**Automatic paint dispensing station: product brief**

**Who needs it**
- Ink kitchens and paint mixing rooms that weigh recipes by hand: slow, wasteful and hard to repeat.

**What it is**
- A stationary machine that doses 14 liquids by weight into one container, from a recipe on a screen.

**Must do**
- Draw from twelve 20 l pails (371 mm high, 314 mm across, up to 30 kg full) and two 200 l drums with 2 inch bungs.
- Keep every liquid moving, right up to its outlet.
- Dose to 1 g on a 30 kg scale; pass 4 l of a 700 cP liquid in 5 minutes.
- Fill containers 80 to 450 mm high, with openings down to 60 mm.
- Clean the outlets between batches without the operator.
- Let pails be changed by hand, without tools.
- Stop all flow on power failure or emergency stop.

**Limits**
- Floor space with all containers: 1.5 x 3.1 m. Height: 2.0 m.
- Dry mass without pails and drums: 300 kg.
- Operators lean on the keyboard surface: 300 N anywhere on its front edge.
- Dispensing outlets run at 5.5 bar and must stand 8 bar.

**Site**
- Water-, oil- and UV-based liquids and a non-burning wash; no explosive vapour.
- Electrics protected to IP55. Mains 115 or 230 V, 110 W at most.
- Shop air at 6 bar, G1/4. Concrete floor, which may be drilled.

**Business**
- 60 machines a year.
- Works cost: 24,000 dollars. One-off tooling: 5,000 dollars.
- We have fabrication, machining, finishing and electrical assembly, and regular suppliers of castings, mouldings, circuit boards, pneumatics and controls.

**Design reasoning**

**What the brief fixes**

- Fourteen circulating circuits mean 14 supply and 14 return lines.
- 4 l in 5 minutes is 13.3 ml/s from one outlet; 1 g needs a far smaller last dose.
- Three full pails in a row weigh 900 N. The scale carries 300 N, and a leaning operator adds 300 N at a corner.

**Fitting fourteen containers into 3.1 m**

1. **Pails stand on two tiers, drums at the far end.** Six pails a side on the floor, their lids 22 mm apart, take 6 x 318 + 5 x 22 = 2,018 mm. With 549 for the operator's end and 578 for drums side by side, that makes 3.15 m. Two tiers give 2.81 m.
2. **Each pump stands higher than its own container's lid.** The lower deck is at 477 mm; hoses leave the pail couplings at 447. The upper deck is 926 mm higher, as are its pails. The drum pumps stand on the upper deck's overhang.
3. **The frame is two columns 1,168 mm apart, joined by decks and side webs, all cut from 304 sheet and mostly folded.** A welded tube frame needs a pad or bracket for every pump. Laser-cut sheet carries its own holes, needs no tooling and no paint, and gives troughs for the tubes. Gauges are 3.04 mm for uprights and decks, 2.66 for shelves and webs, 1.52 for covers.
4. **The rack is anchored.** With one shelf full, the weight acts 900 x 400 / 3,550 = 101 mm off centre, and the half width is 178. A push of about 195 N at 1.4 m would then tip it. Ballast would use up the 300 kg, so four M10 anchors hold it.

**Moving paint without settling**

5. **Each circuit has a bought air-operated double diaphragm pump.** It stalls safely against a shut line. Electric pumps, all circulating at dosing rate, would need 14 x 5.5 bar x 14 ml/s = 108 W before losses, nearly the whole 110 W.
6. **Head tubes are 10 x 8 mm.** At 14 ml/s and 700 cP they lose 0.97 bar a metre, about 2.9 bar over a 3 m run. That leaves some 2.6 bar for strainer and valve, of which the gap round the needle takes 1.9 and the outlet's bore 0.7: nothing is left for the strainer. A back-pressure valve holds each loop's pressure.

**Fourteen jets through a 60 mm opening**

7. **The valves stay still.** A turntable would have to flex 28 paint lines; moving the container would slop it.
8. **They lean 28 degrees on a cone.** Upright valves with 30 mm coils need a circle 135 mm across. Leaning ones bring the tips 9.8 mm apart. Each outlet is drilled 23 degrees off its valve's axis, so the jets fall 5 degrees inward from a 50 mm ring.
9. **A proportional 24 V coil lifts a 3 mm needle off a 2.5 mm PTFE seat.** The spring, about 4.7 N/mm, is compressed 2.0 mm when shut and 3.5 mm when open: 9.5 and 16.5 N. The coil gives 18 N. At 8 bar the liquid lifts the needle with at most 0.8 x 7.1 = 5.7 N, so the spring has 3.8 N left against the seal's drag when power fails. Full lift is 1.5 mm; 0.3 mm leaves the pintle in the seat for the last grams.
10. **Valve bodies are turned from 316 bar.** At 840 a year, castings would need tooling and the same finish machining. The thinnest wall, 0.67 mm at the foot of the well, sees 0.8 x 4.4 / 0.67 = 5 MPa.
11. **An air cylinder pushes a wet foam pad under the tips.** Its stroke is 100 mm. On the way back a shot pump feeds 10 ml of wash up through the pad.

**One scale, tall and short containers**

12. **The scale rides on a slider on a steel bar with 41 index holes, 12.7 mm apart.** It moves 292 mm down and 178 up. A powered lift would add a motor for a setting made once per container size. A spring balancer carries the shelf with the empty scale.
13. **Four needle rollers take the overhang.** 300 N on the pan's front edge gives 300 x 268 / 148 = 543 N on a pair. The 8 mm pin carries the batch in shear: 300 / 50 = 6 MPa.

**A keyboard shelf people lean on**

14. **Two flat bars, 38.1 x 12.7 mm, reach through the hood from gussets on the back plate.** Hanging the shelf on the hood's thin face would load the hood in bending. A lean on the free corner puts 300 x 589 / 382 = 463 N on one bar. At the gusset's nose that is 463 x 212 = 98 N·m on 1,024 mm³: 96 MPa, against a yield of 215.

**Power, control and lines**

15. **One 150 W, 24 V supply feeds every wired unit.** Computer, screen, scale, logic, one dosing valve and all air valves take about 82 W. The stop button drops a relay that cuts the coils and vents the air.
16. **The screen hangs on the cabinet's door**, whose lower edge clears the keys by 5 mm. Its cable has a slack loop beside the hinge.
17. **Paint tubes run under the decks, through the front column and into the hood by a 250 x 70 mm window.** Glands are split, so leads pass with their plugs on.

**Making, at 60 a year**

- Frame, shelves, hood and cabinet: laser, brake, TIG welding. Bends are square where possible; clinch nuts replace tapped bosses.
- Valve bodies, bonnets, needles, seats and bushes, head plate and spacers, lid and drum adapters: turned.
- Guide bar, slider plates, gibs and wash tray: sawn from stock sizes and milled.
- Pail lids: spun, 720 a year, on one simple former.
- Flange gaskets and pad: laser-cut.
- Dip, return and flow tubes, keyboard shelf arms and hood bar: cut from stock tube and bar.
- Lid handles: bent from rod. Valve springs: coiled from wire.
- Controller board: made and populated by a board supplier.
- Bought: pumps, coils, back-pressure valves, strainers, hoses, scale, computer, screen, air units, rollers, balancer.

**Assembly and service**

1. Weld both columns; bolt the lower deck between them and fit its pumps.
2. Bolt on the webs and pail shelves, then the upper deck and its pumps.
3. Fit guide bar and slider, back plate with its arms, then the tray.
4. Build the valves into the head; hang head and cleaner.
5. Bolt on the cabinet; fit its panel and air units.
6. Run tubes and cables; fit hood, then keyboard shelf, then the door with its screen and the screen's cable.
7. Shim, anchor, connect containers, calibrate.

To change a pail, the operator shuts and parts its two lever couplings, draws the pail out and lifts off the lid with its tubes. To reach the valves, the keyboard shelf comes off first, then the hood.

**Check against the brief**

The model that follows doesn't yet have the changes called for below, and isn't released until all are in it.

- Floor space: met, 1.28 x 2.81 m of 1.5 x 3.1 with drums. Height: met, 1.78 m of 2.0.
- Dry mass: estimated 270 kg; to be weighed.
- Fourteen liquids: met. Circulation reaches the valve seats, but the last 7 mm of each outlet stand still between doses; settling there is to be tested.
- 4 l in 5 minutes: not shown at 700 cP. 4,000 / 14 = 286 s would leave 14 s for fine dosing, but 14 ml/s uses up the 5.5 bar; wider flow or head tubes are to be worked out, then tested.
- 1 g: a 60 ms pulse at an estimated 1.5 ml/s gives about 0.1 g; to be tested.
- 30 kg on the scale: to be load-tested; pin and rollers are lightly loaded.
- Containers: met, up to about 520 mm under the parked wash tray, and down to 80 mm. The 60 mm opening is met by the 50 mm jet ring, with the container centred under the head.
- Cleaning without the operator: to be tested.
- Tool-free pail change: met.
- Stop on power failure or emergency stop: valves close by spring; to be tested.
- 300 N lean: the arm has a margin of 2.2 at the corner, by 98,000 / (38.1 x 12.7² / 6) = 96 MPa; the back plate, pulled with 463 x 412 / 250 = 763 N beside its upper bolt, is to be worked out; both to be load-tested. Bars 9.525 mm thick would see 170 MPa, a margin of only 1.26; the thicker ones cost taller slots in the hood and a deeper shelf.
- 8 bar at the outlets: valve body stress is low; seals to be tested.
- IP55: missed. To be tested on the cabinet; scale, screen, keyboard and valve coils have no such rating, and must give way to types that have it. Their price, size and watts, and the coils' pull, are to be worked out. The stop button is rated IP65, the reed switches IP67. The cabinet floor's lip is 24 mm high, so that the door seal bears on all its 12 mm along the bottom; a lip of 20 would back only 9.
- 110 W: met with the present scale, screen and coils, about 96 W at 85% supply efficiency; to be worked out again with the IP55 types.
- 115 or 230 V: the supply's input range is still to be specified.
- Shop air: the inlet is G1/4; whether 6 bar leaves 5.5 at the pumps is to be worked out.
- Water-, oil- and UV-based liquids: not shown; UV monomers swell NBR, so another hose lining must be chosen; the FKM seals and PVC valves are to be tested in them too.
- Works cost and tooling: not costed; due before release. Folded sheet, stock bar and bought units serve both.

Weak spot to be mended:
- The side web reaches an estimated 203 MPa while the rear pail is set down, close to yield. It must be stiffened at the rear gusset until it sees no more than 215 / 1.5 = 143 MPa; how, and with how much added mass, is to be worked out. The stiffened web is to be load-tested first.

Open weak spots:
- The coil has only 1.5 N over the spring at full lift, less when hot; the two must be matched anew.
- Threads alone carry the back-pressure valves; a bracket is to be designed.
- The rack must never stand loaded without its anchors; it still needs a warning plate.

design.py (build123d, millimetres) builds the pieces and their assembly, and ends with product, the parts list, where each made piece names the folder of its shop programs. Its other words: bodies: what moves as one, the first standing still; joins: how the copies of a body hold; joints: a tree, each at 0 in the pose drawn; after: joints that move first; holds_by: the pair that keeps a setting, or hand, or load; loose: taken away before the rest moves; stops: copies that meet at the end of a range; couples: gears, screws, belts and cables; springs: their two ends; cables: drawn only; order: each copy with the way it comes from, and how far; show: about six seconds of the product at work; stands: false if it is held, hung or bolted down; mounted: what a wall, door or bench holds; beside: lies by the product; in_place: wound, tied or threaded where it sits; carries: the load of its use; yearly: how many are made in a year; spec: the ratings, loads, sizes and flows of such a product; drives: what moves each axis; tools: tool points with their payload. Part 1 of 5:

FILE: design.py
"""Gravimetric paint dispenser with 14 circulating circuits: twelve pails on two tiers, and two drums."""

import math
from collections import namedtuple

from build123d import *

# For water-, oil- and UV-based liquids and a wash that doesn't burn, in a room free of explosive vapour; not for flammable solvents.
# x runs across the operator's end, y from the operator to the drums; the origin is on the floor, amid the front column's face.

# Sheet gauges and their inside bend radii
FRAME_T, SHELF_T, COVER_T, LID_T = 3.04, 2.66, 1.52, 0.91
BEND_R = {FRAME_T: 4, SHELF_T: 2.7, COVER_T: 1.6}
CLEAR = {3: 3.4, 4: 4.5, 5: 5.5, 6: 6.6, 8: 9}  # clearance holes
Clinch = namedtuple("Clinch", "hole body high")
CLINCH = {4: Clinch(5.4, 7.9, 2), 5: Clinch(6.4, 8.7, 2), 6: Clinch(8.7, 11, 4)}  # clinch nuts and studs are the hardened kind, for stainless sheet

# Threads: major diameter, pitch
R18, R14, R12 = (9.73, 0.907), (13.16, 1.337), (20.96, 1.814)  # ISO 7-1: taper fittings in parallel ports, with a sealant that seals each joint and locks it at any angle
G14, G2 = R14, (59.61, 2.309)  # ISO 228: the air inlet and the drums' bungs
M2_5, M4, M8, M10 = (2.5, 0.45), (4, 0.7), (8, 1.25), (10, 1.5)
M12_FINE, M14_FINE, M16_FINE, M20_FINE, M25_FINE, M40_FINE = (12, 1), (14, 1), (16, 1.5), (20, 1.5), (25, 1.5), (40, 1.5)
UNEF12, UNEF34 = (12.7, 0.907), (19.05, 1.27)  # 1/2-28 and 3/4-20 UNEF, on the dip tubes
CORE = {M12_FINE: 11, M14_FINE: 13, R18: 8.7, R14: 11.8, R12: 19.05, UNEF12: 11.8, UNEF34: 18}  # tap drills

# Columns
RACK_X, COLUMN_D, FLANGE_W = 178, 112, 44  # half width, depth, flange of an upright
FRONT_H, REAR_H, REAR_Y = 1560, 1394, 1280
REAR_X = RACK_X - SHELF_T  # the rear column stands between the webs
BOLT_X, ANCHOR_D, ANCHOR_Y, ANCHOR_UP, WEB_HOLE_D, WEB_HOLE_Z = 153, 12, 14, 22, 9, 30
CROSS_L, TIE_D, TIE_H, TIE_Z = 330, 50, 26, 36
RAIL_H, RAIL_D, RAIL_SLOT, RAIL_PITCH, RAIL_SLOTS = 41, 21, (13, 16), 26, 11
FRONT_RAILS_Z, REAR_RAILS_Z = (130, 312, 712), (270, 665)

# Decks and pail shelves
LOWER_Z, LOWER_H, TIER = 477, 105, 926
UPPER_Z, UPPER_X, UPPER_END = LOWER_Z + TIER, 192, 1640
TAB_W, TAB_H, LOWER_BOLTS_Z = 50, 98, (398, 443)  # end tabs of the lower deck
WEB_END, WEB_LOW, WEB_LEG, WEB_FLANGE = 1620, 877, 78, 25
WEB_FRONT_BOLTS_Z = (790, 1080, 1350)
WEB_REAR_BOLTS_Z, WEB_REAR_BOLT_IN = (915, 985, 1270), 25  # the lower two stand beside the pail shelf's corner and take its pull into the upright
DECK_SCREW_X, DECK_SCREWS_Y = 162, (145, 490, 880, 1250, 1600)
SHELF_L, SHELF_W, SHELF_Y, LIP = 1170, 384, 700, 50
SHELF_BOLTS_Y, SHELF_BOLT_UP = (-500, -180, 180, 500), 28
GUSSET_H, GUSSET_HEEL, GUSSET_TOE, GUSSET_FLANGE, GUSSET_BOLT_IN, GUSSET_BOLTS_DOWN = 204, 77, 292, 48, 30, (75, 148)
GROMMET_HOLE, GROMMET_BORE, GROMMET_Y = 35, 28, 118  # behind each pump

# Scale shelf
GUIDE_W, GUIDE_T, GUIDE_TOP = 69.85, 12.7, 920
INDEX_TOP, INDEX_PITCH, INDEX_HOLES, INDEX_D, INDEX_HOLE, INDEX_TRAVEL = 772, 12.7, 41, 8, 8.2, 8
GUIDE_FOOT_Z, GUIDE_BOLTS_Z = 61, (865, 900)
SLIDER_W, SLIDER_T, SLIDER_H, SLIDER_Z, SLIDER_GAP = 101.6, 25.4, 148, 460, 2
PIN_Z = INDEX_TOP - 14 * INDEX_PITCH
SHELF_RANGE = [-23 * INDEX_PITCH, INDEX_TOP - PIN_Z]  # at either end the pin faces a hole
ROLLER_D, ROLLER_W, ROLLER_FLANGE, ROLLER_STUD, ROLLER_THREAD, NOTCH_X, NOTCH_H = 19, 11, 0.6, 20, 10, 22, 22  # cam followers KR19
GIB, GIB_T, GIB_L, GIB_PLAY, GIB_LIFT = 25.4, 17.462, SLIDER_H - NOTCH_H, 0.15, 0.4  # they guide sideways; their lips stand clear while the rollers bear
GIB_SCREW_X, GIB_SCREWS_Z, GIB_THREAD = 43, (14, 63, 112), 16
KEEPER_T, KEEPER_Y, KEEPER_Z, EYE_UP = 19.05, GIB_T - SLIDER_GAP, SLIDER_Z + NOTCH_H, 118
BUFFER_D, BUFFER_L = 20, 16
BALANCER_Z, BALANCER_D, BALANCER_W, BALANCER_FOOT, BALANCER_HOLES, ROPE_Y, EYE_L = 882, 92, 40, 3, 54, 38, 22
TRAY_X, TRAY_BACK_X, TRAY_FRONT, TRAY_Z, TRAY_H, TRAY_SPLAY = 198, 115, -398, 562, 64, 60
TRAY_CHAMFER, TRAY_DECK_BACK, TRAY_BOLT_X, TRAY_BOLTS_Z = (16, 25), -112, 24, (-50, -15)
TRAY_BACK, TRAY_RIB_X = -SLIDER_GAP - SLIDER_T, 38
TRAY_CABLE = (80, -32)  # its hole passes the scale's D-sub plug
SCALE_W, SCALE_D, SCALE_H, SCALE_Y, PAN_W, PAN_D, PAN_Y, PAN_Z = 255, 235, 62, -241, 220, 135, 40, 78
CUP_D, CUP_H, CUP_Y = 118, 150, SCALE_Y + PAN_Y

# Hood and keyboard shelf
HOOD_Z, HOOD_H, HOOD_X, HOOD_D, HOOD_FLANGE = 893, 321, 292, 339, 32
HOOD_SCREWS, KEYHOLE_D, KEYHOLE_SHIFT = ((270, 37), (236, 285)), 10.5, 9  # x and height, from behind; the hood hangs on the upper two in keyholes
HOOD_RELIEF = 14  # its right flange ends above the cleaner
APRON_Z, BACK_BOLTS_Z = 822, (930, 1180)
WINDOW_W, WINDOW_H, WINDOW_Z = 250, 70, 968  # tubes enter the hood here
DESK_Z, DESK_X, DESK_FRONT, DESK_TAB, DESK_SCREW_UP, DESK_SCREWS_X = 1187, (-263, 398), -412, 27, 17, (-225, -75, 75, 225)
DESK_ARM, DESK_ARM_X, DESK_ARM_Y = (38.1, 12.7), 191, (-400, -145)  # two flat bars reach through the hood into the shelf, whose top lies on them
DESK_ARM_PLAY, DESK_ARM_ASIDE, HOOD_SLOT_H, DESK_SLOT = 0.8, 2, 17.5, 2  # room under and beside an arm; slots in its tab let the shelf settle on the arms
DESK_LIP, DESK_ARM_Z = SHELF_T + DESK_ARM[1] + DESK_ARM_PLAY + COVER_T, DESK_Z - SHELF_T - DESK_ARM[1]
DESK_GUSSET_Z, DESK_GUSSET_D, DESK_GUSSET_NOSE, DESK_GUSSET_KNEE, DESK_GUSSET_HEEL = (925, 1210), 200, 40, 60, 15  # it spans both bolts of the back plate
TENON_L, TENON_PLAY, TENONS_Z = 25, 0.5, (1000, 1100)  # they set each gusset in the back plate
HOOD_BAR, HOOD_BAR_BEVEL = (25.4, 6.35), 14
KEYBOARD_W, KEYBOARD_D, KEYBOARD_AT = 470, 165, (-10, -320)

# Cabinet, in heights above its underside
CABINET_Z, CABINET_X, CABINET_D, CABINET_H, CABINET_LIP, CABINET_CREST = 1215, 254, 190, 397, 20, 8
CABINET_BOLTS_Z = (35, 315)
DOOR_D, DOOR_GAP, DOOR_LOW, DOOR_SWING, GASKET_W, GASKET_T = 11, 1, 6, 195, 12, 14.4  # the gasket is squeezed 27%, with 50 N at each cam
DOOR_Y = -CABINET_D - DOOR_GAP - DOOR_D
HINGE_AT, HINGE_L, HINGE_KNUCKLES, HINGE_PIN = (-CABINET_X - 2.5, -CABINET_D + 1.4), 380, 5, 2.4
LATCH_AT, LATCH_D, LATCH_CAM, LATCH_GRIP = (182, 82), 19, 61, DOOR_D + DOOR_GAP + COVER_T
UPPER_LATCH_AT, LEVER_L = (LATCH_AT[0], 305), 88  # behind the monitor
MONITOR_W, MONITOR_H, MONITOR_D, MONITOR_Z, VESA, SCREEN, SCREEN_GAP = 452, 290, 67, 283, 100, (424, 266), 1.2
BRACKET_W, BRACKET_BACK, BRACKET_D, BRACKET_Z, BRACKET_SCREWS = 132, 70, 20, (8, 350), (18, (165, 325))
PANEL_X, PANEL_FOOT, PANEL_D, PANEL_Z, PANEL_STUDS = 200, 29, 18, (98, 374), (218, (120, 352))
PANEL_Y = -COVER_T - PANEL_D
SUPPLY_AT, SUPPLY_HOLES = (-108, 316), (117, 77)
COMPUTER_AT, COMPUTER_HOLES = (-98, 178), (176, 90)
BOARD_AT, BOARD_SIZE, BOARD_HOLES, BOARD_T, STANDOFF_D, STANDOFF_L = (100, 314), (150, 100), (70, 90), 1.6, 4.2, 12
STANDOFF_H = STANDOFF_L - SHELF_T
BOARD_PLUGS = {"power": (-66, -22), "serial": (-66, 31), "pumps": (-27, -40), "head": (36, -40), "air": (-66, 12)}
DIN_AT, DIN_L, DIN_HOLES, RELAY_X, TERMINALS_X, BREAKER_X = (100, 172), 170, 154, 50, 100, 148
RELAY_SIZE, TERMINALS_SIZE, BREAKER_SIZE = (22.5, 99, 100), (42, 56, 48), (36, 85, 70)
MANIFOLD_Z, MANIFOLD_PITCH, MANIFOLD_PORTS, MANIFOLD_HOLES = 50, 14, 16, (240, 44)
EXHAUSTS, AIR_BOSS_D = [(x, -19) for x in (-56, 56)], 12  # the manifold's silencers stand outside, behind the cabinet
AIR_UNIT_AT, AIR_UNIT_HOLES, AIR_UNIT_BOSS, STOP_AT, INLET_AT = (-100, 62), 56, 10, (-140, 300), (-135, 200)  # y and z on the right wall
FLOOR_GLANDS, BREATHER_AT, DOOR_GLAND_Z = ((150, -115), (-10, -140)), (-150, -115), 235
MONITOR_LOOP_X, MONITOR_LOOP_Z, MONITOR_LOOP_IN = -200, (125, 340), 70  # the monitor's cable rises beside the hinge in a slack loop that lets the door open fully
SUPPLY_WIRES, SUPPLY_POLES, SUPPLY_WIRE_UP = {-2.5: 7, -1: 3, 1.5: 5}, 9.5, 22  # the mains, earth and 24 V leads: place in the row of terminals, and diameter
EARTH_SPOTS, DOOR_EARTH_AT = [(-200, z) for z in (52, 68, 84)], (-190, 200)  # a stud each for mains, supply and door
FLANGE_GASKET_T, GASKET_RECESS, GASKET_RIM = 1.5, 1.2, 1.5  # under the air units, squeezed 20%

# Valve head, all under the hood
VALVES, HEAD_Y, TIP_Z, TIP_R, LEAN = 14, -172, 892, 22, 28
OUTLET_LEAN = 23  # each outlet is drilled aslant: the jets fall 5 degrees off plumb, within a ring of 50, and meet at the cup's bottom
TIP_FLAT, TIP_D, NOSE_D, NOSE_L, SHANK_D, SHANK_FROM, SHOULDER, COLLAR_D, BODY_D, BODY_FROM, BODY_L = 0.6, 9.5, 10.5, 6, 14, 26, 49, 19.4, 25.4, 78, 97
ORIFICE, WELL_D, WELL_FLOOR, RISER_D, RISER_FROM, BUSH_D, BUSH_FROM, BUSH_TO = 2.5, 8.8, 4.5, 10, 18, 12, 67.5, 89
SEAT_D, SEAT_TOP, SEAT_CHAMFER, SEAT_ANGLE, DIMPLE_D, SCREW_TIP = WELL_D + 0.08, 7.5, 0.2, 30, 2.4, 1
RETURN_PORT, SUPPLY_PORT, PORT_THREAD, PORT_IN, TUBE_D = 59, 79, 7.5, 5, 10  # head tubes 10 x 8: at 5.5 bar, 4 l of 700 cP pass in 5 minutes
FLOW_TUBE_D, FLOW_TUBE_WALL, FLOW_TUBE_FROM, FLOW_TUBE_TO, FLOW_TUBE_MITRE = 6.35, 0.25, 9, 75, 20
NEEDLE_D, NEEDLE_THREAD, CLIP_AT, PINTLE_D, PINTLE_IN = 3, 6, 93.4, 2.2, 0.7
LIFT, FINE_LIFT = 1.5, 0.3  # full lift gives 14 ml/s; at part current the pintle stays in the seat and gives 1.5 ml/s, or 0.1 g in a pulse of 60 ms
BONNET_D, BONNET_TOP, BONNET_BORE, BONNET_FLOOR, COIL_NOSE, COIL_D, COIL_TOP = 19, 110, 9, 92, 104, 30, 152
PLUNGER_D, PLUNGER_FROM, PLUNGER_TO, PLUNGER_FLOAT, LIFT_STOP_L = 13, 114, 132, 1.5, 25
NEEDLE_TOP, POLE = PLUNGER_FROM + NEEDLE_THREAD, PLUNGER_TO + LIFT + 0.7
SPRING_D, SPRING_WIRE, SPRING_COILS, SPRING_FREE = 5.8, 0.8, 6, 12  # 9.5 N shut, 16.5 N open, so that the coil's current sets the lift
SPRING_L = COIL_NOSE - CLIP_AT - 0.6
PLATE_FROM, PLATE_IN, PLATE_OUT, PLATE_D, PLATE_BORE, SPACER_D, SPACER_PITCH, SPACER_THREAD = 32, -12, 15, 112, 20, 12.7, 27, 12
ARM_Z, ARM_X, ARM_FRONT, ARM_WALL, ARM_FLANGE, ARM_BOLTS = 1093, 65, -196, (25, 105), 33, (82, (24, 90))
BOX_Z, BOX_PITCH, BOX_HOLES = 1063, 13, 200

# Nozzle washer, under the hood and in the column
WIPE, PAD_W, PAD_T, PAD_R, PAD_PLAY, PAD_PRESS = 100, 60, 15, 6, 0.4, 1  # parked, its tray stands clear of the cup's mouth
BATH_X, BATH_Y, BATH_H, BATH_FLOOR, BATH_EAR, BATH_SCREWS = (-33.2, 43), (-34, 54), 19.05, 8, 10, 42
BATH_PORT_X, BATH_PORT_Z, BATH_SUMP, BATH_WEIR, WASH_TUBE = 18, 9.5, 5, 15, 8
BATH_Z, CLEANER_Z, CYLINDER_X, CYLINDER_SIZE, CYLINDER_HOLES = TIP_Z + PAD_PRESS - PAD_T - BATH_FLOOR, 876, WIPE + BATH_X[1], (WIPE + 40, 54, 24), (34, 36)
CLEANER_ARM_X, CLEANER_ARM_W, CLEANER_WALL, CLEANER_FLANGE, CLEANER_BOLTS = 186, 60, (20, 86), 29, (233, (924, 972))
WASH_WAY, WASH_PUMP_AT, WASH_PUMP_SIZE, WASH_PUMP_HOLES = (62, 850), (116, 877), (28, 90, 36), 60
CAN_SIZE, CAN_NECK, CANS_Y = (160, 115, 160), 24, (680, 820)

# Pumps: rod height, flange, diaphragm plane, riser, end face, inlet, its duct, outlet, bore, pipe, feet, port, stroke, disc, hose, back-pressure valve
Pump = namedtuple("Pump", "axis flange plane riser end inlet duct outlet bore pipe feet port stroke disc hose back")
PAIL_PUMP = Pump(81, 112, 47, 74, 98, 22, 12.5, 159, 10, 26, (68, 132), R14, 10, 60, (10, 16), 118)
DRUM_PUMP = Pump(143, 150, 40, 68, 87, 50, 49, 257, 14, 34, (100, 176), R12, 16, 56, (16, 22), 155)
PUMP_X, PUMP_Y, PUMP_PITCH, DRUM_PUMP_AT, PUMP_FOOT_T, ROD_D, OUTLET_Y, CAP_BOLT_D, DISC_SPIGOT = 112, 266, 391, (96, 1490), 5, 10, 24, 4, 3
TEE_STEM, TEE_FRONT, TEE_BACK, PIPE_IN, REGULATOR_R, BARB_HEX, BARB_L, STRAINER_L, FITTING_L, STEM_BOSS = 30, 52, 22, 11, 28, 12, 24, 62, 24, 5
TEE_BRANCH, BLEED_D, UNION_L, COUPLER_L, COUPLER_NOSE = 20, 1.2, 39, 42, (19, 30)

# Containers: they stand free, where the operator set them
PAIL_X, PAILS_Y, PAIL_H, PAIL_D, PAIL_RIM, EAR_Z, BAIL_L, BAIL_DROP = 400, (296, 745, 1085), 371, (296, 305), 312, 274, 222, 44
LID_D, LID_H, LID_R, LID_PORT_Y, LID_HOLE = 318, 31, 5, 110, 20.5
HANDLE_L, HANDLE_H, HANDLE_D, HANDLE_R = 85, 23, 5, 8
BULKHEAD_D, BULKHEAD_H, BULKHEAD_SPIGOT, COUPLING_H, COUPLING_BARB = 30, 27, 20, 48, 14
DIP_WALL, DIP_L, RETURN_L, DIP_SEAT, DIP_THREAD = 1.2, 366, 150, 8, 30
DRUM_D, DRUM_H, DRUM_HEAD, DRUMS_AT, BUNG_AT = 578, 823, 812, ((-365, 1892), (335, 2105)), (135, 120)
ADAPTER_D, ADAPTER_NECK, ADAPTER_H, ADAPTER_SPIGOT, PIPE_THREAD = 68, 32, 56, 16, 14
ADAPTER_GROOVES, ADAPTER_GROOVE_W = ((15, 44), (23, 42)), 2.5  # height and diameter
DRUM_DIP_WALL, DRUM_DIP_L, DRUM_RETURN_L, DRUM_DIP_SEAT, DRUM_DIP_THREAD = 1.6, 815, 300, 24, 43
VENT_D, VENT_R, VENT_Z, VENT_END = 4, 22, 4, 6.5  # lets air into a drum as it empties

SIDES = (-1, 1)
CUT = Mode.SUBTRACT
BASE = (Align.CENTER, Align.CENTER, Align.MIN)


# ---------------------------------------------------------------- features

def slab(plane, outline, depth, mode=Mode.ADD):
    """A polygon on a plane, extruded along its normal."""
    with BuildSketch(plane) as sketch:
        Polygon(*outline, align=None)
    extrude(sketch.sketch, depth, dir=plane.z_dir, mode=mode)


def oblong(plane, at, size, radius, depth, mode=Mode.ADD):
    """A rounded rectangle on a plane, extruded along its normal."""
    with BuildSketch(plane) as sketch:
        with Locations(at):
            RectangleRounded(*size, radius)
    extrude(sketch.sketch, depth, mode=mode)


def block(xs, ys, zs, mode=Mode.ADD):
    with Locations(tuple((a + b) / 2 for a, b in (xs, ys, zs))):
        Box(*(abs(b - a) for a, b in (xs, ys, zs)), mode=mode)


def rod(start, end, d, mode=Mode.ADD):
    way = Vector(end) - Vector(start)
    with Locations(Plane(start, z_dir=way)):
        Cylinder(d / 2, way.length, align=BASE, mode=mode)


def turned(*profile, plane=Plane.XZ, mode=Mode.ADD):
    """A profile of (radius, height), revolved about the plane's y axis."""
    with BuildSketch(plane) as sketch:
        Polygon(*profile, align=None)
    revolve(sketch.sketch, Axis(plane.origin, plane.y_dir), mode=mode)


def tapped_bore(thread, top, depth):
    """Part of a profile: a thread that goes down from top, and two pitches of its core hole below it."""
    (d, pitch), core = thread, CORE[thread]
    return [(d / 2, top), (d / 2, top - depth), (core / 2, top - depth), (core / 2, top - depth - 2 * pitch)]


def hexagon(across, low, high, plane=Plane.XY, mode=Mode.ADD):
    with BuildSketch(plane.offset(low)) as sketch:
        RegularPolygon(across / 2, 6, major_radius=False)
    extrude(sketch.sketch, high - low, mode=mode)


def holes(plane, spots, d, depth=8):
    """Holes at (x, y) on a plane, to both sides of it."""
    with Locations(*[plane * Pos(*spot) for spot in spots]):
        Cylinder(d / 2, 2 * depth, mode=CUT)


def grid(at, pitch):
    return [(at[0] + i * pitch[0] / 2, at[1] + k * pitch[1] / 2) for i in SIDES for k in SIDES]


def setback(t, angle=90):
    """From where the outer faces would meet to where the bend begins."""
    return (BEND_R[t] + t) * math.tan(math.radians(abs(angle)) / 2)


def fold(plane, a, b, angle, flange, t):
    """Bends a flange to the left of the edge a to b of a sheet that lies on plane; a positive angle folds it toward the normal.
    flange is its flat length, or a function from its plane to its far corners. Returns that plane: x along the edge, y outward."""
    start, along = plane.from_local_coords(a), plane.from_local_coords(b) - plane.from_local_coords(a)
    length, edge = along.length, Plane(start, x_dir=along, z_dir=plane.z_dir)
    axis = Axis(start + plane.z_dir * (BEND_R[t] + t if angle > 0 else -BEND_R[t]), along if angle > 0 else -along)
    with BuildSketch(Plane(start, x_dir=along, z_dir=-edge.y_dir)) as section:
        Rectangle(length, t, align=(Align.MIN, Align.MIN))
    revolve(section.sketch, axis, abs(angle))
    swung = lambda v: v.rotate(Axis((0, 0, 0), axis.direction), abs(angle))
    bent = Plane(axis.position + swung(start - axis.position), x_dir=along, z_dir=swung(plane.z_dir))
    slab(bent, [(0, 0), (length, 0), *(flange(bent) if callable(flange) else [(length, flange), (0, flange)])], t)
    return bent


def pan(plane, xs, ys, t, left=0, right=0, low=0, high=0):
    """A rectangular sheet with square flanges, by outside sizes; a negative height folds away from the normal. Returns the flanges' planes."""
    s = setback(t)
    x0, x1, y0, y1 = xs[0] + s * bool(left), xs[1] - s * bool(right), ys[0] + s * bool(low), ys[1] - s * bool(high)
    corners = [(x0, y0), (x0, y1), (x1, y1), (x1, y0)]
    slab(plane, corners, t)
    return [fold(plane, corners[k], corners[(k + 1) % 4], math.copysign(90, h), abs(h) - s, t) for k, h in enumerate((left, high, right, low)) if h]


def flat_on(plane, *points):
    return [(p.X, p.Y) for p in (plane.to_local_coords(Vector(point)) for point in points)]


def front(y):
    """The upright plane at y that faces the operator: its coordinates are x and z."""
    return Plane.XZ.offset(-y)


def side_plane(x):
    """The upright plane at x that faces right: its coordinates are y and z."""
    return Plane.YZ.offset(x)


def level(z):
    return Plane.XY.offset(z)


# ---------------------------------------------------------------- rack

def make_front_upright(side=-1):
    with BuildPart() as upright:
        pan(Plane.YZ, (0, COLUMN_D), (0, FRONT_H), FRAME_T, left=FLANGE_W, right=FLANGE_W)
        holes(front(0), [(RACK_X - BOLT_X, z) for z in (*BACK_BOLTS_Z, *(CABINET_Z + z for z in CABINET_BOLTS_Z))], CLEAR[8])
        holes(front(COLUMN_D), [(RACK_X - BOLT_X, z) for z in (*LOWER_BOLTS_Z, *WEB_FRONT_BOLTS_Z)], CLEAR[8])
        holes(Plane.YZ, [(COLUMN_D / 2, WEB_HOLE_Z)], WEB_HOLE_D)
        if side > 0:
            mirror(about=Plane.YZ, mode=Mode.REPLACE)
    return upright.part


def make_rear_upright(side=-1):
    with BuildPart() as upright:
        pan(Plane.YZ, (0, COLUMN_D), (0, REAR_H), FRAME_T, left=FLANGE_W, right=FLANGE_W)
        holes(front(0), [(REAR_X - BOLT_X, z) for z in LOWER_BOLTS_Z], CLEAR[8])
        holes(Plane.YZ, [(WEB_REAR_BOLT_IN, z) for z in WEB_REAR_BOLTS_Z], CLEAR[8])
        holes(Plane.YZ, [(COLUMN_D / 2, WEB_HOLE_Z)], WEB_HOLE_D)
        if side > 0:
            mirror(about=Plane.YZ, mode=Mode.REPLACE)
    return upright.part


def make_foot_plate():
    with BuildPart() as foot:
        oblong(Plane.XY, (0, 0), (FLANGE_W - FRAME_T, COLUMN_D - 2 * FRAME_T - 0.4), BEND_R[FRAME_T] + 1, FRAME_T)
        holes(Plane.XY, [(0, ANCHOR_Y)], ANCHOR_D)  # between tie and rails, where a socket reaches the anchor
    return foot.part


def make_column_tie():
    with BuildPart() as tie:
        pan(level(-SHELF_T), (-CROSS_L / 2, CROSS_L / 2), (0, TIE_D), SHELF_T, low=-TIE_H, high=-TIE_H)
    return tie.part


def make_slotted_rail():
    with BuildPart() as rail:
        pan(front(0), (-CROSS_L / 2, CROSS_L / 2), (-RAIL_H / 2, RAIL_H / 2), COVER_T, low=RAIL_D, high=RAIL_D)
        with BuildSketch(front(0)):
            with GridLocations(RAIL_PITCH, 0, RAIL_SLOTS, 1):
                RectangleRounded(*RAIL_SLOT, 1.5)
        extrude(amount=COVER_T, mode=CUT)
    return rail.part


def pump_holes(stations):
    """Where a deck has nuts for the pumps' feet, and where their tubes pass through it."""
    return [spot for s in stations for spot in grid((s.x, s.y), s.pump.feet)], [(s.x, s.y + GROMMET_Y) for s in stations]


def make_lower_deck():
    s, t = setback(FRAME_T), FRAME_T
    nuts, ways = pump_holes([station for station in STATIONS if station.z == LOWER_Z])
    with BuildPart() as deck:
        pan(level(-t), (-RACK_X, RACK_X), (COLUMN_D + s, REAR_Y - s), t, left=-LOWER_H, right=-LOWER_H)
        for x in (-RACK_X + s + 1, RACK_X - s - 1 - TAB_W):
            fold(level(-t), (x + TAB_W, COLUMN_D + s), (x, COLUMN_D + s), -90, TAB_H - s, t)
            fold(level(-t), (x, REAR_Y - s), (x + TAB_W, REAR_Y - s), -90, TAB_H - s, t)
        for y in (COLUMN_D, REAR_Y):
            holes(front(y), [(side * BOLT_X, z - LOWER_Z) for side in SIDES for z in LOWER_BOLTS_Z], CLEAR[8])
        holes(Plane.XY, nuts, CLINCH[6].hole)
        holes(Plane.XY, ways, GROMMET_HOLE)
    return deck.part


def make_upper_deck():
    nuts, ways = pump_holes([station for station in STATIONS if station.z == UPPER_Z])
    with BuildPart() as deck:
        oblong(level(-FRAME_T), (0, (COLUMN_D + UPPER_END) / 2), (2 * UPPER_X, UPPER_END - COLUMN_D), 3, FRAME_T)
        holes(Plane.XY, [(side * DECK_SCREW_X, y) for side in SIDES for y in DECK_SCREWS_Y], CLEAR[6])
        holes(Plane.XY, nuts, CLINCH[6].hole)
        holes(Plane.XY, ways, GROMMET_HOLE)
    return deck.part


def shelf_bolts():
    """y and z of the bolts that hold a pail shelf and its gussets on a web."""
    return ([(SHELF_Y + y, TIER + SHELF_BOLT_UP) for y in SHELF_BOLTS_Y]
            + [(SHELF_Y + end * (SHELF_L / 2 - GUSSET_BOLT_IN), TIER - down) for end in SIDES for down in GUSSET_BOLTS_DOWN])


def make_side_web(side=-1):
    t, s = SHELF_T, setback(SHELF_T)
    y0, top, foot, rear = COLUMN_D + s, UPPER_Z - FRAME_T - s, TIER - GUSSET_H, REAR_Y + COLUMN_D
    with BuildPart() as web:  # its two legs back the gussets
        slab(Plane.YZ, [(y0, foot), (COLUMN_D + WEB_LEG, foot), (COLUMN_D + WEB_LEG, WEB_LOW), (REAR_Y - WEB_LEG, WEB_LOW), (REAR_Y - WEB_LEG, foot),
                        (rear, foot), (rear, WEB_LOW), (WEB_END, WEB_LOW), (WEB_END, top), (y0, top)], t)
        fold(Plane.YZ, (y0, top), (WEB_END, top), 90, WEB_FLANGE - s, t)
        fold(Plane.YZ, (y0, foot), (y0, top), 90, FLANGE_W - s, t)
        holes(front(COLUMN_D), [(RACK_X - BOLT_X, z) for z in WEB_FRONT_BOLTS_Z], CLEAR[8])
        holes(Plane.YZ, shelf_bolts() + [(REAR_Y + WEB_REAR_BOLT_IN, z) for z in WEB_REAR_BOLTS_Z], CLEAR[8])
        holes(level(top + s), [(RACK_X - DECK_SCREW_X, y) for y in DECK_SCREWS_Y], CLINCH[6].hole)
        if side > 0:
            mirror(about=Plane.YZ, mode=Mode.REPLACE)
    return web.part


def make_pail_shelf():
    with BuildPart() as shelf:
        pan(level(-SHELF_T), (-SHELF_W, 0), (-SHELF_L / 2, SHELF_L / 2), SHELF_T, left=-LIP, right=LIP)
        holes(Plane.YZ, [(y, SHELF_BOLT_UP) for y in SHELF_BOLTS_Y], CLEAR[8])
    return shelf.part


def make_gusset(hand=-1):
    t, s = SHELF_T, setback(SHELF_T)
    tip, plane = -SHELF_W + t, front(t)
    with BuildPart() as gusset:
        slab(plane, [(-s, -t), (tip + 3, -t), (tip, -t - 3), (tip, -LIP), (-GUSSET_TOE, -LIP), (-GUSSET_TOE, -LIP - 10), (-GUSSET_HEEL, -GUSSET_H), (-s, -GUSSET_H)], t)
        fold(plane, (-s, -t), (-s, -GUSSET_H), -90, GUSSET_FLANGE - s, t)
        holes(Plane.YZ, [(GUSSET_BOLT_IN, -down) for down in GUSSET_BOLTS_DOWN], CLEAR[8])
        if hand > 0:
            mirror(about=Plane.XZ, mode=Mode.REPLACE)
    return gusset.part


# ---------------------------------------------------------------- scale shelf

INDEX_Z = [INDEX_TOP - k * INDEX_PITCH for k in range(INDEX_HOLES)]
GIB_SCREWS = [(side * GIB_SCREW_X, z) for side in SIDES for z in GIB_SCREWS_Z]  # in heights above the gibs' and the keeper's foot
TRAY_BOLTS = [(side * TRAY_BOLT_X, z) for side in SIDES for z in TRAY_BOLTS_Z]
BUFFERS_Z = (KEEPER_Z + SHELF_RANGE[0] - BUFFER_D / 2, KEEPER_Z + SLIDER_H + SHELF_RANGE[1] + BUFFER_D / 2)
BALANCER_SPOTS = [(side * BALANCER_HOLES / 2, BALANCER_Z) for side in SIDES]
GUIDE_THREADS = {6: [(0, z) for z in (GUIDE_FOOT_Z, *BUFFERS_Z)] + BALANCER_SPOTS, 8: [(0, z) for z in GUIDE_BOLTS_Z]}
FRONT_AXLE, REAR_AXLE = (SLIDER_GAP - ROLLER_D / 2, NOTCH_H / 2), (GUIDE_T + ROLLER_D / 2 - KEEPER_Y, SLIDER_H - NOTCH_H / 2)  # y and z in the slider plate, and in the keeper
ROPE_FROM, ROPE_TO = KEEPER_Z + EYE_UP + EYE_L, BALANCER_Z - BALANCER_D / 2 - 2


def make_guide_bar():
    with BuildPart() as bar:
        block((-GUIDE_W / 2, GUIDE_W / 2), (0, GUIDE_T), (TIE_Z, GUIDE_TOP))
        holes(front(0), [(0, z) for z in INDEX_Z], INDEX_HOLE, GUIDE_T)
        for d, spots in GUIDE_THREADS.items():
            holes(front(0), spots, d, GUIDE_T)
    return bar.part


def make_guide_foot():
    with BuildPart() as foot:
        pan(Plane.XY, (-28, 28), (0, 34), FRAME_T, low=40)
        holes(front(0), [(0, GUIDE_FOOT_Z - TIE_Z)], CLEAR[6])
    return foot.part


def roller_seats(axle):
    """Notches two corners of a plate for a pair of rollers, whose studs screw into the tongue between them."""
    y, z = axle
    for side in SIDES:
        block((side * NOTCH_X, side * SLIDER_W), (-2 * SLIDER_T, 2 * SLIDER_T), (z - NOTCH_H / 2, z + NOTCH_H / 2), CUT)
    holes(Plane.YZ, [axle], M8[0], NOTCH_X)


def make_slider_plate():
    """The shelf's overhang presses its rollers on the bar's front, and the keeper's on the bar's back."""
    screws = [(x, NOTCH_H + z) for x, z in GIB_SCREWS]
    with BuildPart() as plate:
        block((-SLIDER_W / 2, SLIDER_W / 2), (-SLIDER_T, 0), (0, SLIDER_H))
        roller_seats(FRONT_AXLE)
        holes(front(0), [(0, PIN_Z - SLIDER_Z)], M16_FINE[0], SLIDER_T)
        holes(front(0), [(x, TRAY_Z - SLIDER_Z + z) for x, z in TRAY_BOLTS], 8, SLIDER_T)
        holes(front(0), screws, 6, GIB_THREAD)
        holes(front(0), screws, 5, GIB_THREAD + 4)
    return plate.part


def make_slider_gib():
    with BuildPart() as gib:
        block((-GIB, 0), (0, GIB_T), (-GIB_L / 2, GIB_L / 2))
        block((-GIB, (GUIDE_W - SLIDER_W) / 2 + GIB_PLAY), (SLIDER_GAP - GIB_LIFT, SLIDER_GAP + GUIDE_T + GIB_LIFT), (-GIB_L / 2, GIB_L / 2), CUT)
        holes(front(0), [(GIB_SCREW_X - SLIDER_W / 2, z - GIB_L / 2) for z in GIB_SCREWS_Z], CLEAR[6], GIB_T)
    return gib.part


def make_slider_keeper():
    with BuildPart() as keeper:
        block((-SLIDER_W / 2, SLIDER_W / 2), (0, KEEPER_T), (0, SLIDER_H))
        roller_seats(REAR_AXLE)
        holes(front(0), GIB_SCREWS, CLEAR[6], KEEPER_T)
        holes(front(0), [(0, EYE_UP)], 6, KEEPER_T)
    return keeper.part


def make_roller_stud():
    rim, top = ROLLER_FLANGE - 0.1, ROLLER_W + 2 * ROLLER_FLANGE
    with BuildPart() as stud:
        shank(M8[0], ROLLER_STUD)
        turned((0, 0), (7.5, 0), (7.5, rim), (6, rim), (6, top - rim), (7.5, top - rim), (7.5, top), (0, top))
        hexagon(4, top - 4, top, mode=CUT)
    return stud.part


def make_roller():
    with BuildPart() as roller:
        with Locations((0, 0, ROLLER_FLANGE)):
            Cylinder(ROLLER_D / 2, ROLLER_W, align=BASE)
        chamfer(roller.edges().filter_by(GeomType.CIRCLE), 0.3)
        holes(Plane.XY, [(0, 0)], 12.06, 2 * ROLLER_W)
    return roller.part


def make_shelf_buffer():
    with BuildPart() as buffer:
        turned((CLEAR[6] / 2, 0), (BUFFER_D / 2, 0), (BUFFER_D / 2, BUFFER_L), (CLEAR[6] / 2, BUFFER_L))
    return buffer.part


def make_balancer():
    """Its rope carries the shelf with the empty scale, 97 N: with the pin drawn, the shelf stays put and moves with one hand.."""
    y, nose = BALANCER_FOOT + BALANCER_D / 2, ROPE_Y - GUIDE_T
    with BuildPart() as balancer:
        oblong(front(BALANCER_FOOT), (0, 0), (BALANCER_HOLES + 14, 24), 3, BALANCER_FOOT)
        block((-BALANCER_W / 2 + 2, BALANCER_W / 2 - 2), (BALANCER_FOOT, y), (-10, 10))
        rod((-BALANCER_W / 2, y, 0), (BALANCER_W / 2, y, 0), BALANCER_D)
        rod((0, nose, ROPE_TO - BALANCER_Z), (0, nose, 0), 12)
        holes(front(0), [(x, 0) for x, _ in BALANCER_SPOTS], CLEAR[6], BALANCER_FOOT)
    return balancer.part


def make_balancer_rope():
    with BuildPart() as rope:
        Cylinder(1, ROPE_TO - ROPE_FROM, align=BASE)
    return rope.part


def make_rope_eye():
    y = ROPE_Y - KEEPER_Y - KEEPER_T
    with BuildPart() as eye:
        oblong(front(3), (0, 2), (14, 18), 6, 3)
        rod((0, y, 7), (0, y, EYE_L), 6)
        holes(front(0), [(0, 0)], CLEAR[6], 3)
    return eye.part


def make_tray_frame():
    t, wide, slim = SHELF_T, setback(SHELF_T, TRAY_SPLAY), setback(SHELF_T, 90 - TRAY_SPLAY)
    arm = (TRAY_X - TRAY_BACK_X) / math.cos(math.radians(TRAY_SPLAY)) - wide - slim
    plane, x = front(TRAY_BACK), TRAY_BACK_X - wide
    with BuildPart() as frame:
        slab(plane, [(-x, -TRAY_H), (x, -TRAY_H), (x, 0), (-x, 0)], t)
        for side in SIDES:
            nose = [(side * TRAY_X, TRAY_FRONT + y, z) for y, z in ((TRAY_CHAMFER[0], 0), (0, -TRAY_CHAMFER[1]), (0, -TRAY_H))][::-side]
            splay = fold(plane, *[(side * x, -TRAY_H), (side * x, 0)][::-side], TRAY_SPLAY, arm, t)
            fold(splay, (0, arm), (TRAY_H, arm), 90 - TRAY_SPLAY, lambda cheek: flat_on(cheek, *nose), t)
        holes(plane, TRAY_BOLTS, CLEAR[8])
        holes(plane, [TRAY_CABLE], GROMMET_HOLE)
    return frame.part


def make_tray_top():
    t, x = SHELF_T, TRAY_X - SHELF_T - 0.2
    slope = math.degrees(math.atan2(TRAY_CHAMFER[1], TRAY_CHAMFER[0]))
    first, second = setback(t, slope), setback(t, 90 - slope)
    edge, bevel = TRAY_FRONT + TRAY_CHAMFER[0] + first, math.hypot(*TRAY_CHAMFER) - first - second
    knee = TRAY_BACK - (TRAY_X - TRAY_BACK_X) * math.tan(math.radians(TRAY_SPLAY)) - 1.5
    inset = (TRAY_DECK_BACK - knee) / math.tan(math.radians(TRAY_SPLAY))
    with BuildPart() as top:
        slab(level(-t), [(-x, edge), (x, edge), (x, knee), (x - inset, TRAY_DECK_BACK), (inset - x, TRAY_DECK_BACK), (-x, knee)], t)
        facet = fold(level(-t), (x, edge), (-x, edge), -slope, bevel, t)
        fold(facet, (0, bevel), (2 * x, bevel), slope - 90, TRAY_H - TRAY_CHAMFER[1] - second, t)
    return top.part


def make_tray_rib():  # two of them take the load from the top to the slider
    t, back, nose = SHELF_T, TRAY_BACK - SHELF_T, TRAY_FRONT + SHELF_T
    with BuildPart() as rib:
        slab(side_plane(-t / 2), [(back, -TRAY_H), (back, -t), (nose + TRAY_CHAMFER[0] + 2, -t), (nose, -TRAY_CHAMFER[1] - 5), (nose, -TRAY_H)], t)
    return rib.part


def make_index_body():  # index plunger M16 x 1.5
    with BuildPart() as body:
        turned((0, -26), (7.1, -26), (8, -25.1), (8, 0), (0, 0))
        hexagon(19, 0, 8)
        rod((0, 0, -26), (0, 0, 8), INDEX_D + 0.06, CUT)
    return body.part


def make_index_pin():
    with BuildPart() as pin:
        turned((0, -34), (3.4, -34), (4, -33.4), (4, 8.3), (9.6, 8.3), (10, 18), (15.5, 25), (15.5, 32), (11, 36.5), (0, 37.3))
    return pin.part


SCALE_FACE = Plane((0, -SCALE_D / 2 + 4, 14), x_dir=(1, 0, 0), z_dir=(0, -(SCALE_H - 14), 80))  # the sloping keypad


def make_scale_case():
    y = SCALE_D / 2
    with BuildPart() as case:
        with BuildSketch(side_plane(-SCALE_W / 2)):
            Polygon((-y, 4), (y, 4), (y, 42), (y - 9, SCALE_H), (-y + 84, SCALE_H), (-y + 4, 14), align=None)
        extrude(amount=SCALE_W)
        with BuildSketch(front(y)):
            Polygon((-SCALE_W / 2, 4), (SCALE_W / 2, 4), (SCALE_W / 2, 30), (PAN_W / 2 + 4, SCALE_H), (-PAN_W / 2 - 4, SCALE_H), (-SCALE_W / 2, 30), align=None)
        extrude(amount=SCALE_D, mode=Mode.INTERSECT)
        oblong(Plane.XY, (0, 0), (SCALE_W - 0.5, SCALE_D - 0.5), 14, SCALE_H, Mode.INTERSECT)
        block((-108, 108), (-28, y - 14), (7, SCALE_H - 3), CUT)  # room for the load cell
        block((-112, 112), (-70, -28), (7, 34), CUT)
        block((-90, -60), (PAN_Y - 16, PAN_Y + 16), (7, 14))
        rod((20, PAN_Y, 7), (20, PAN_Y, 13.5), 10)  # overload stop
        rod((0, PAN_Y, 50), (0, PAN_Y, SCALE_H), 30, CUT)
        rod((70, y - 16, 22), (70, y, 22), 5, CUT)
        for foot in grid((0, 0), (200, 190)):
            rod((*foot, 0), (*foot, 4), 24)
    return case.part


def make_load_cell():
    with BuildPart() as cell:
        block((-90, 30), (PAN_Y - 13, PAN_Y + 13), (14, 40))
        holes(front(PAN_Y), [(-48, 27), (-22, 27)], 20, 14)
        block((-48, -22), (PAN_Y - 14, PAN_Y + 14), (23, 31), CUT)
    return cell.part


def make_scale_pan():
    with BuildPart() as plate:
        oblong(level(PAN_Z - 13), (0, PAN_Y), (PAN_W, PAN_D), 7, 13)
        fillet(plate.edges().group_by(Axis.Z)[-1], 2.5)
        oblong(level(PAN_Z - 13), (0, PAN_Y), (PAN_W - 3, PAN_D - 3), 6, 11, CUT)
        rod((0, PAN_Y, 40), (0, PAN_Y, PAN_Z - 1), 24)
    return plate.part


def make_scale_keypad():
    with BuildPart() as keypad:
        oblong(SCALE_FACE, (0, 52), (208, 62), 4, 2)
        oblong(SCALE_FACE.offset(1.4), (-46, 68), (78, 22), 1, 1, CUT)  # display window
        with BuildSketch(SCALE_FACE.offset(2)):
            with Locations((0, 36)), GridLocations(19, 0, 6, 1):
                Circle(6)
        extrude(amount=0.8)
    return keypad.part


def make_cup():
    r = CUP_D / 2
    with BuildPart() as cup:
        turned((0, 0), (r - 4, 0), (r - 1, CUP_H - 3), (r, CUP_H - 3), (r, CUP_H), (r - 2.2, CUP_H), (r - 5.2, 1.5), (0, 1.5))
    return cup.part


# ---------------------------------------------------------------- hood and keyboard shelf

HOOD_SLOPE = math.degrees(math.atan2(HOOD_H, HOOD_D - CABINET_D))
HOOD_FACE = Plane((0, -HOOD_D, 0), x_dir=(1, 0, 0), z_dir=(0, -HOOD_H, HOOD_D - CABINET_D))  # outer face of the hood's front
HOOD_SLANT, HOOD_TAPER = math.hypot(HOOD_H, HOOD_D - CABINET_D), HOOD_X - CABINET_X
DESK_ROOT = (DESK_Z - SHELF_T - HOOD_Z) / math.sin(math.radians(HOOD_SLOPE))  # how far up that face the keyboard shelf meets it
DESK_SCREWS = [(x, DESK_ROOT + DESK_SCREW_UP) for x in DESK_SCREWS_X]
DESK_GUSSET_X = RACK_X - FRAME_T / 2  # in line with an upright's web
HOOD_SLOT_UP = (DESK_ARM_Z + DESK_ARM[1] / 2 - HOOD_Z + COVER_T / 2 * HOOD_FACE.z_dir.Z) / math.sin(math.radians(HOOD_SLOPE))  # where the arms pass the hood's face
BACK_SCREWS = [(side * x, z) for x, z in HOOD_SCREWS for side in SIDES]
WASH_PUMP_SPOTS = [(WASH_PUMP_AT[0], WASH_PUMP_AT[1] + side * WASH_PUMP_HOLES / 2) for side in SIDES]
CLEANER_SCREWS = [(CLEANER_BOLTS[0], z) for z in CLEANER_BOLTS[1]]
ARM_SCREWS = [(side * ARM_BOLTS[0], ARM_Z + z) for side in SIDES for z in ARM_BOLTS[1]]
BAR_UP = HOOD_SLANT - 2 - HOOD_BAR[0] / 2  # how far up the hood's face the bar's middle lies
BAR_SEAT = HOOD_FACE.location * Pos(0, BAR_UP, -COVER_T - HOOD_BAR[1] / 2)
BAR_END, BAR_MITRE = HOOD_X - HOOD_TAPER * BAR_SEAT.position.Z / HOOD_H - COVER_T - 1.1, math.degrees(math.atan2(HOOD_TAPER, HOOD_SLANT))

def make_back_plate():
    half = [(RACK_X - FLANGE_W, APRON_Z), (RACK_X - FLANGE_W, HOOD_Z), (HOOD_X - 1, HOOD_Z), (CABINET_X - 1, HOOD_Z + HOOD_H)]
    with BuildPart() as plate:
        slab(front(0), half + [(-x, z) for x, z in half[::-1]], SHELF_T)
        oblong(front(0), (0, WINDOW_Z), (WINDOW_W, WINDOW_H), 12, SHELF_T, CUT)
        holes(front(0), [(side * BOLT_X, z) for side in SIDES for z in BACK_BOLTS_Z] + [(0, z) for z in GUIDE_BOLTS_Z] + ARM_SCREWS, CLEAR[8])
        holes(front(0), [(x, HOOD_Z + z) for x, z in BACK_SCREWS[:2]], CLEAR[5])
        with BuildSketch(front(0)):
            with Locations(*[(x + KEYHOLE_SHIFT, HOOD_Z + z) for x, z in BACK_SCREWS[2:]]):
                Circle(KEYHOLE_D / 2)
                SlotCenterPoint((-KEYHOLE_SHIFT / 2, 0), (0, 0), CLEAR[5])
            with Locations(*[(side * DESK_GUSSET_X, z) for side in SIDES for z in TENONS_Z]):
                Rectangle(FRAME_T + TENON_PLAY, TENON_L + TENON_PLAY)
        extrude(amount=SHELF_T, mode=CUT)
        holes(front(0), [(side * BOX_HOLES / 2, BOX_Z) for side in SIDES] + WASH_PUMP_SPOTS, CLEAR[4])
        holes(front(0), [WASH_WAY], GROMMET_HOLE)
        holes(front(0), CLEANER_SCREWS, CLINCH[6].hole)
    return plate.part


def make_keyboard_shelf_gusset():
    """Welded to the back plate, it takes an arm's load past the hood to the column."""
    (low, high), back, nose = DESK_GUSSET_Z, -SHELF_T, -DESK_GUSSET_D
    with BuildPart() as gusset:
        slab(side_plane(-FRAME_T / 2), [(back, low), (back, high), (-DESK_GUSSET_HEEL, high), (-DESK_GUSSET_KNEE, DESK_ARM_Z), (nose, DESK_ARM_Z),
                                        (nose, DESK_ARM_Z - DESK_GUSSET_NOSE), (-DESK_GUSSET_HEEL, low)], FRAME_T)
        for z in TENONS_Z:
            block((-FRAME_T / 2, FRAME_T / 2), (back, 0), (z - TENON_L / 2, z + TENON_L / 2))
    return gusset.part


def make_keyboard_shelf_arm():
    """Fillet-welded on its gusset from both sides, in a jig that holds the two arms level with each other.."""
    with BuildPart() as arm:
        block((-DESK_ARM[0] / 2, DESK_ARM[0] / 2), DESK_ARM_Y, (0, DESK_ARM[1]))
    return arm.part


def make_window_trim():
    with BuildPart() as trim:
        oblong(front(2), (0, 0), (WINDOW_W + 8, WINDOW_H + 8), 16, SHELF_T + 4)
        oblong(front(0), (0, 0), (WINDOW_W + 10, WINDOW_H + 10), 16, SHELF_T, CUT)
        oblong(front(0), (0, 0), (WINDOW_W, WINDOW_H), 12, SHELF_T)
        oblong(front(2), (0, 0), (WINDOW_W - 4, WINDOW_H - 4), 10, SHELF_T + 4, CUT)
    return trim.part


def make_hood():
    t, taper, slant = COVER_T, HOOD_TAPER, HOOD_SLANT
    corner = HOOD_FACE.z_dir.get_angle(Vector(HOOD_H, 0, taper))
    inset = setback(t, corner) * math.hypot(1, taper / slant)
    sheet, back = HOOD_FACE.offset(-t), -SHELF_T - setback(t)
    with BuildPart() as hood:
        slab(sheet, [(inset - HOOD_X, 0), (HOOD_X - inset, 0), (CABINET_X - inset, slant), (inset - CABINET_X, slant)], t)
        for side in SIDES:
            edge = [(side * (HOOD_X - inset), 0), (side * (CABINET_X - inset), slant)][::-side]
            rear = [(side * CABINET_X, back, HOOD_H), (side * HOOD_X, back, 0)][::-side]
            cheek = fold(sheet, *edge, -corner, lambda plane: flat_on(plane, *rear), t)
            if side > 0:
                rear[0] = (HOOD_X - taper * HOOD_RELIEF / HOOD_H, back, HOOD_RELIEF)
            fold(cheek, *flat_on(cheek, *rear)[::-1], -90, HOOD_FLANGE - setback(t), t)
        holes(front(-SHELF_T), BACK_SCREWS, CLINCH[5].hole, 2)
        holes(HOOD_FACE, DESK_SCREWS, CLEAR[6])
        for side in SIDES:  # the arms' slots leave room for the shift out of the keyholes
            oblong(sheet, (side * DESK_ARM_X - KEYHOLE_SHIFT / 2, HOOD_SLOT_UP), (DESK_ARM[0] + KEYHOLE_SHIFT + 2 * DESK_ARM_ASIDE, HOOD_SLOT_H), DESK_ARM_ASIDE, t, CUT)
    return hood.part


def make_hood_bar():
    """Backs the hood where the keyboard shelf is screwed on."""
    with BuildPart() as bar:
        Box(2 * HOOD_X, *HOOD_BAR)
        for side in SIDES:
            split(bisect_by=Plane((side * BAR_END, 0, 0), z_dir=(-side, -math.tan(math.radians(BAR_MITRE)), -math.tan(math.radians(HOOD_BAR_BEVEL)))))
        holes(Plane.XY, [(x, up - BAR_UP) for x, up in DESK_SCREWS], 6)
    return bar.part


DESK_BACK = HOOD_FACE.from_local_coords((0, DESK_ROOT)).Y - setback(SHELF_T, HOOD_SLOPE)


def make_keyboard_shelf():
    t, s, plane = SHELF_T, setback(SHELF_T, HOOD_SLOPE), level(DESK_Z - HOOD_Z - SHELF_T)
    with BuildPart() as shelf:
        pan(plane, DESK_X, (DESK_FRONT, DESK_BACK), t, left=-DESK_LIP, right=-DESK_LIP, low=-DESK_LIP)
        fold(plane, (-CABINET_X + 8, DESK_BACK), (CABINET_X - 8, DESK_BACK), HOOD_SLOPE, DESK_TAB - s, t)
        with BuildSketch(HOOD_FACE):
            with Locations(*DESK_SCREWS):
                SlotCenterToCenter(DESK_SLOT, CLEAR[6], rotation=90)
        extrude(amount=t, mode=CUT)
    return shelf.part


def make_keyboard_shelf_floor():  # closes the shelf to a box, which the arms enter by two gaps in its rear lip
    t, s, inset = COVER_T, setback(COVER_T), SHELF_T + 0.2
    x0, x1, y0, y1 = DESK_X[0] + inset, DESK_X[1] - inset, DESK_FRONT + inset, DESK_BACK - 4 - s
    ends = [x0 + 3, *(side * DESK_ARM_X + edge * (DESK_ARM[0] / 2 + DESK_ARM_ASIDE) for side in SIDES for edge in SIDES), x1 - 3]
    with BuildPart() as floor:
        slab(Plane.XY, [(x0, y0), (x1, y0), (x1, y1), (x0, y1)], t)
        for left, right in zip(ends[::2], ends[1::2]):
            fold(Plane.XY, (left, y1), (right, y1), 90, DESK_LIP - SHELF_T - s, t)
    return floor.part


def make_keyboard():
    y = KEYBOARD_D / 2
    deck = Plane((0, 0, 17), x_dir=(1, 0, 0), z_dir=(0, -14, KEYBOARD_D))
    with BuildPart() as keyboard:
        slab(side_plane(-KEYBOARD_W / 2), [(-y, 0), (y, 0), (y, 24), (-y, 10)], KEYBOARD_W)
        fillet(keyboard.edges().filter_by(Axis.Z), 10)
        with BuildSketch(deck.offset(-1)):
            for x, columns, rows, up in ((-78, 15, 5, -14), (-78, 15, 1, 52), (104, 3, 2, 14), (104, 3, 1, -52), (182, 4, 5, -14)):
                with Locations((x, up)), GridLocations(19, 19, columns, rows):
                    Rectangle(15, 15)
        extrude(amount=8)
    return keyboard.part


# ---------------------------------------------------------------- cabinet

WALL_X = CABINET_X - COVER_T  # inner face of the side walls
PANEL_STUD_SPOTS = [(side * PANEL_STUDS[0], z) for side in SIDES for z in PANEL_STUDS[1]]
BRACKET_SPOTS = [(side * BRACKET_SCREWS[0], z) for side in SIDES for z in BRACKET_SCREWS[1]]
AIR_UNIT_SPOTS = [(AIR_UNIT_AT[0] + side * AIR_UNIT_HOLES / 2, AIR_UNIT_AT[1]) for side in SIDES]
AIR_UNIT_BOSSES = [(side * AIR_UNIT_BOSS, 0) for side in SIDES]  # its plug, and its air outlet
BOARD_SPOTS = [(i * BOARD_HOLES[0], k * BOARD_HOLES[1] / 2) for i in (-1, 0, 1) for k in SIDES]
STANDOFF_SPOTS = [(BOARD_AT[0] + x, BOARD_AT[1] + z) for x, z in BOARD_SPOTS]
DIN_SPOTS = [(DIN_AT[0] + side * DIN_HOLES / 2, DIN_AT[1]) for side in SIDES]
MANIFOLD_FLANGE, MANIFOLD_SLOT, AIR_UNIT_FLANGE = [size + 18 for size in MANIFOLD_HOLES], (MANIFOLD_PORTS * MANIFOLD_PITCH + 2, 16), (AIR_UNIT_HOLES + 28, 36)
MANIFOLD_X = [(k - (MANIFOLD_PORTS - 1) / 2) * MANIFOLD_PITCH for k in range(MANIFOLD_PORTS)]


def make_cabinet_shell():
    t, s = COVER_T, setback(COVER_T)
    x, depth = CABINET_X - s, CABINET_D - 2 * s
    with BuildPart() as shell:
        slab(front(0), [(-x, 0), (x, 0), (x, CABINET_H + CABINET_CREST), (-x, CABINET_H + CABINET_CREST)], t)
        for side in SIDES:
            wall = fold(front(0), *[(side * x, 0), (side * x, CABINET_H)][::-side], 90, depth, t)
            fold(wall, (0, depth), (CABINET_H, depth), 90, CABINET_LIP - s, t)
        holes(front(0), [(side * BOLT_X, z) for side in SIDES for z in CABINET_BOLTS_Z], CLEAR[8])
        holes(front(0), PANEL_STUD_SPOTS + EARTH_SPOTS, 5)
        holes(front(0), grid((0, MANIFOLD_Z), MANIFOLD_HOLES), CLEAR[5])
        oblong(front(0), (0, MANIFOLD_Z), MANIFOLD_SLOT, 4, t, CUT)  # the manifold's ports look out here
        holes(front(0), [(x, MANIFOLD_Z + z) for x, z in EXHAUSTS], AIR_BOSS_D + 1)
        holes(side_plane(CABINET_X), AIR_UNIT_SPOTS, CLEAR[5])
        holes(side_plane(CABINET_X), [(AIR_UNIT_AT[0] + y, AIR_UNIT_AT[1]) for y, _ in AIR_UNIT_BOSSES], AIR_BOSS_D + 1)
        holes(side_plane(CABINET_X), [INLET_AT], M20_FINE[0] + 0.4)
        holes(side_plane(CABINET_X), [STOP_AT], 22.3)
    return shell.part


def make_cabinet_end(floor=False):
    """The cabinet's roof; with holes for glands and breather, its floor."""
    t, s = COVER_T, setback(COVER_T)
    x, lip, edge = WALL_X - 0.2, CABINET_X - CABINET_LIP - 0.2, -CABINET_D + s
    with BuildPart() as end:
        slab(Plane.XY, [(-x + 2, -t), (-x, -t - 2), (-x, edge), (x, edge), (x, -t - 2), (x - 2, -t)], t)
        fold(Plane.XY, (lip, edge), (-lip, edge), 90, CABINET_LIP + 4 * floor - s, t)  # the floor's lip is higher, to back the door gasket's full width
        if floor:
            holes(Plane.XY, FLOOR_GLANDS, M40_FINE[0] + 0.4)
            holes(Plane.XY, [BREATHER_AT], M20_FINE[0] + 0.4)
    return end.part


def make_door():
    with BuildPart() as door:
        pan(front(DOOR_Y + COVER_T), (-CABINET_X, CABINET_X), (DOOR_LOW, CABINET_H), COVER_T, -DOOR_D, -DOOR_D, -DOOR_D, -DOOR_D)
        with BuildSketch(front(DOOR_Y + COVER_T)):  # two flats keep each latch from turning
            with Locations(LATCH_AT, UPPER_LATCH_AT):
                Circle(LATCH_D / 2 + 0.2)
                Rectangle(LATCH_D + 1, LATCH_D - 2.6, mode=Mode.INTERSECT)
        extrude(amount=COVER_T, mode=CUT)
        holes(front(DOOR_Y), BRACKET_SPOTS, CLEAR[5])
        holes(front(DOOR_Y), [(0, DOOR_GLAND_Z)], M25_FINE[0] + 0.4)
        holes(front(DOOR_Y), [DOOR_EARTH_AT], 5)
    return door.part


def make_door_gasket():
    size = (2 * CABINET_X - 10, CABINET_H - DOOR_LOW - 10)
    with BuildPart() as gasket:
        oblong(front(GASKET_T), (0, 0), size, 8, GASKET_T)
        oblong(front(GASKET_T), (0, 0), [s - 2 * GASKET_W for s in size], 3, GASKET_T, CUT)
    return gasket.part


def make_hinge_leaf(on_door=False):
    """Continuous hinge, opened flat. Each leaf is stitched along its edge to the bare shell or door, and the door is hung by the pin."""
    step = HINGE_L / HINGE_KNUCKLES
    with BuildPart() as leaf:
        block((1.6, 2.5), (-9.5, -2.3) if on_door else (2.3, 12), (-HINGE_L / 2, HINGE_L / 2))
        for k in range(on_door, HINGE_KNUCKLES, 2):
            low, high = k * step - HINGE_L / 2 + 0.1, (k + 1) * step - HINGE_L / 2 - 0.1
            rod((0, 0, low), (0, 0, high), 4.4)
            block((1.6, 2.5), (-2.3, 0) if on_door else (0, 2.3), (low, high))
        rod((0, 0, -HINGE_L / 2), (0, 0, HINGE_L / 2), HINGE_PIN + 0.1 * on_door, CUT)
    return leaf.part


def make_hinge_pin():
    top = HINGE_L / 2 - 0.1
    with BuildPart() as pin:
        turned((0, -top), (HINGE_PIN / 2 - 0.4, -top), (HINGE_PIN / 2, 1 - top), (HINGE_PIN / 2, top), (2.1, top), (2.1, top + 2), (0, top + 2))
    return pin.part
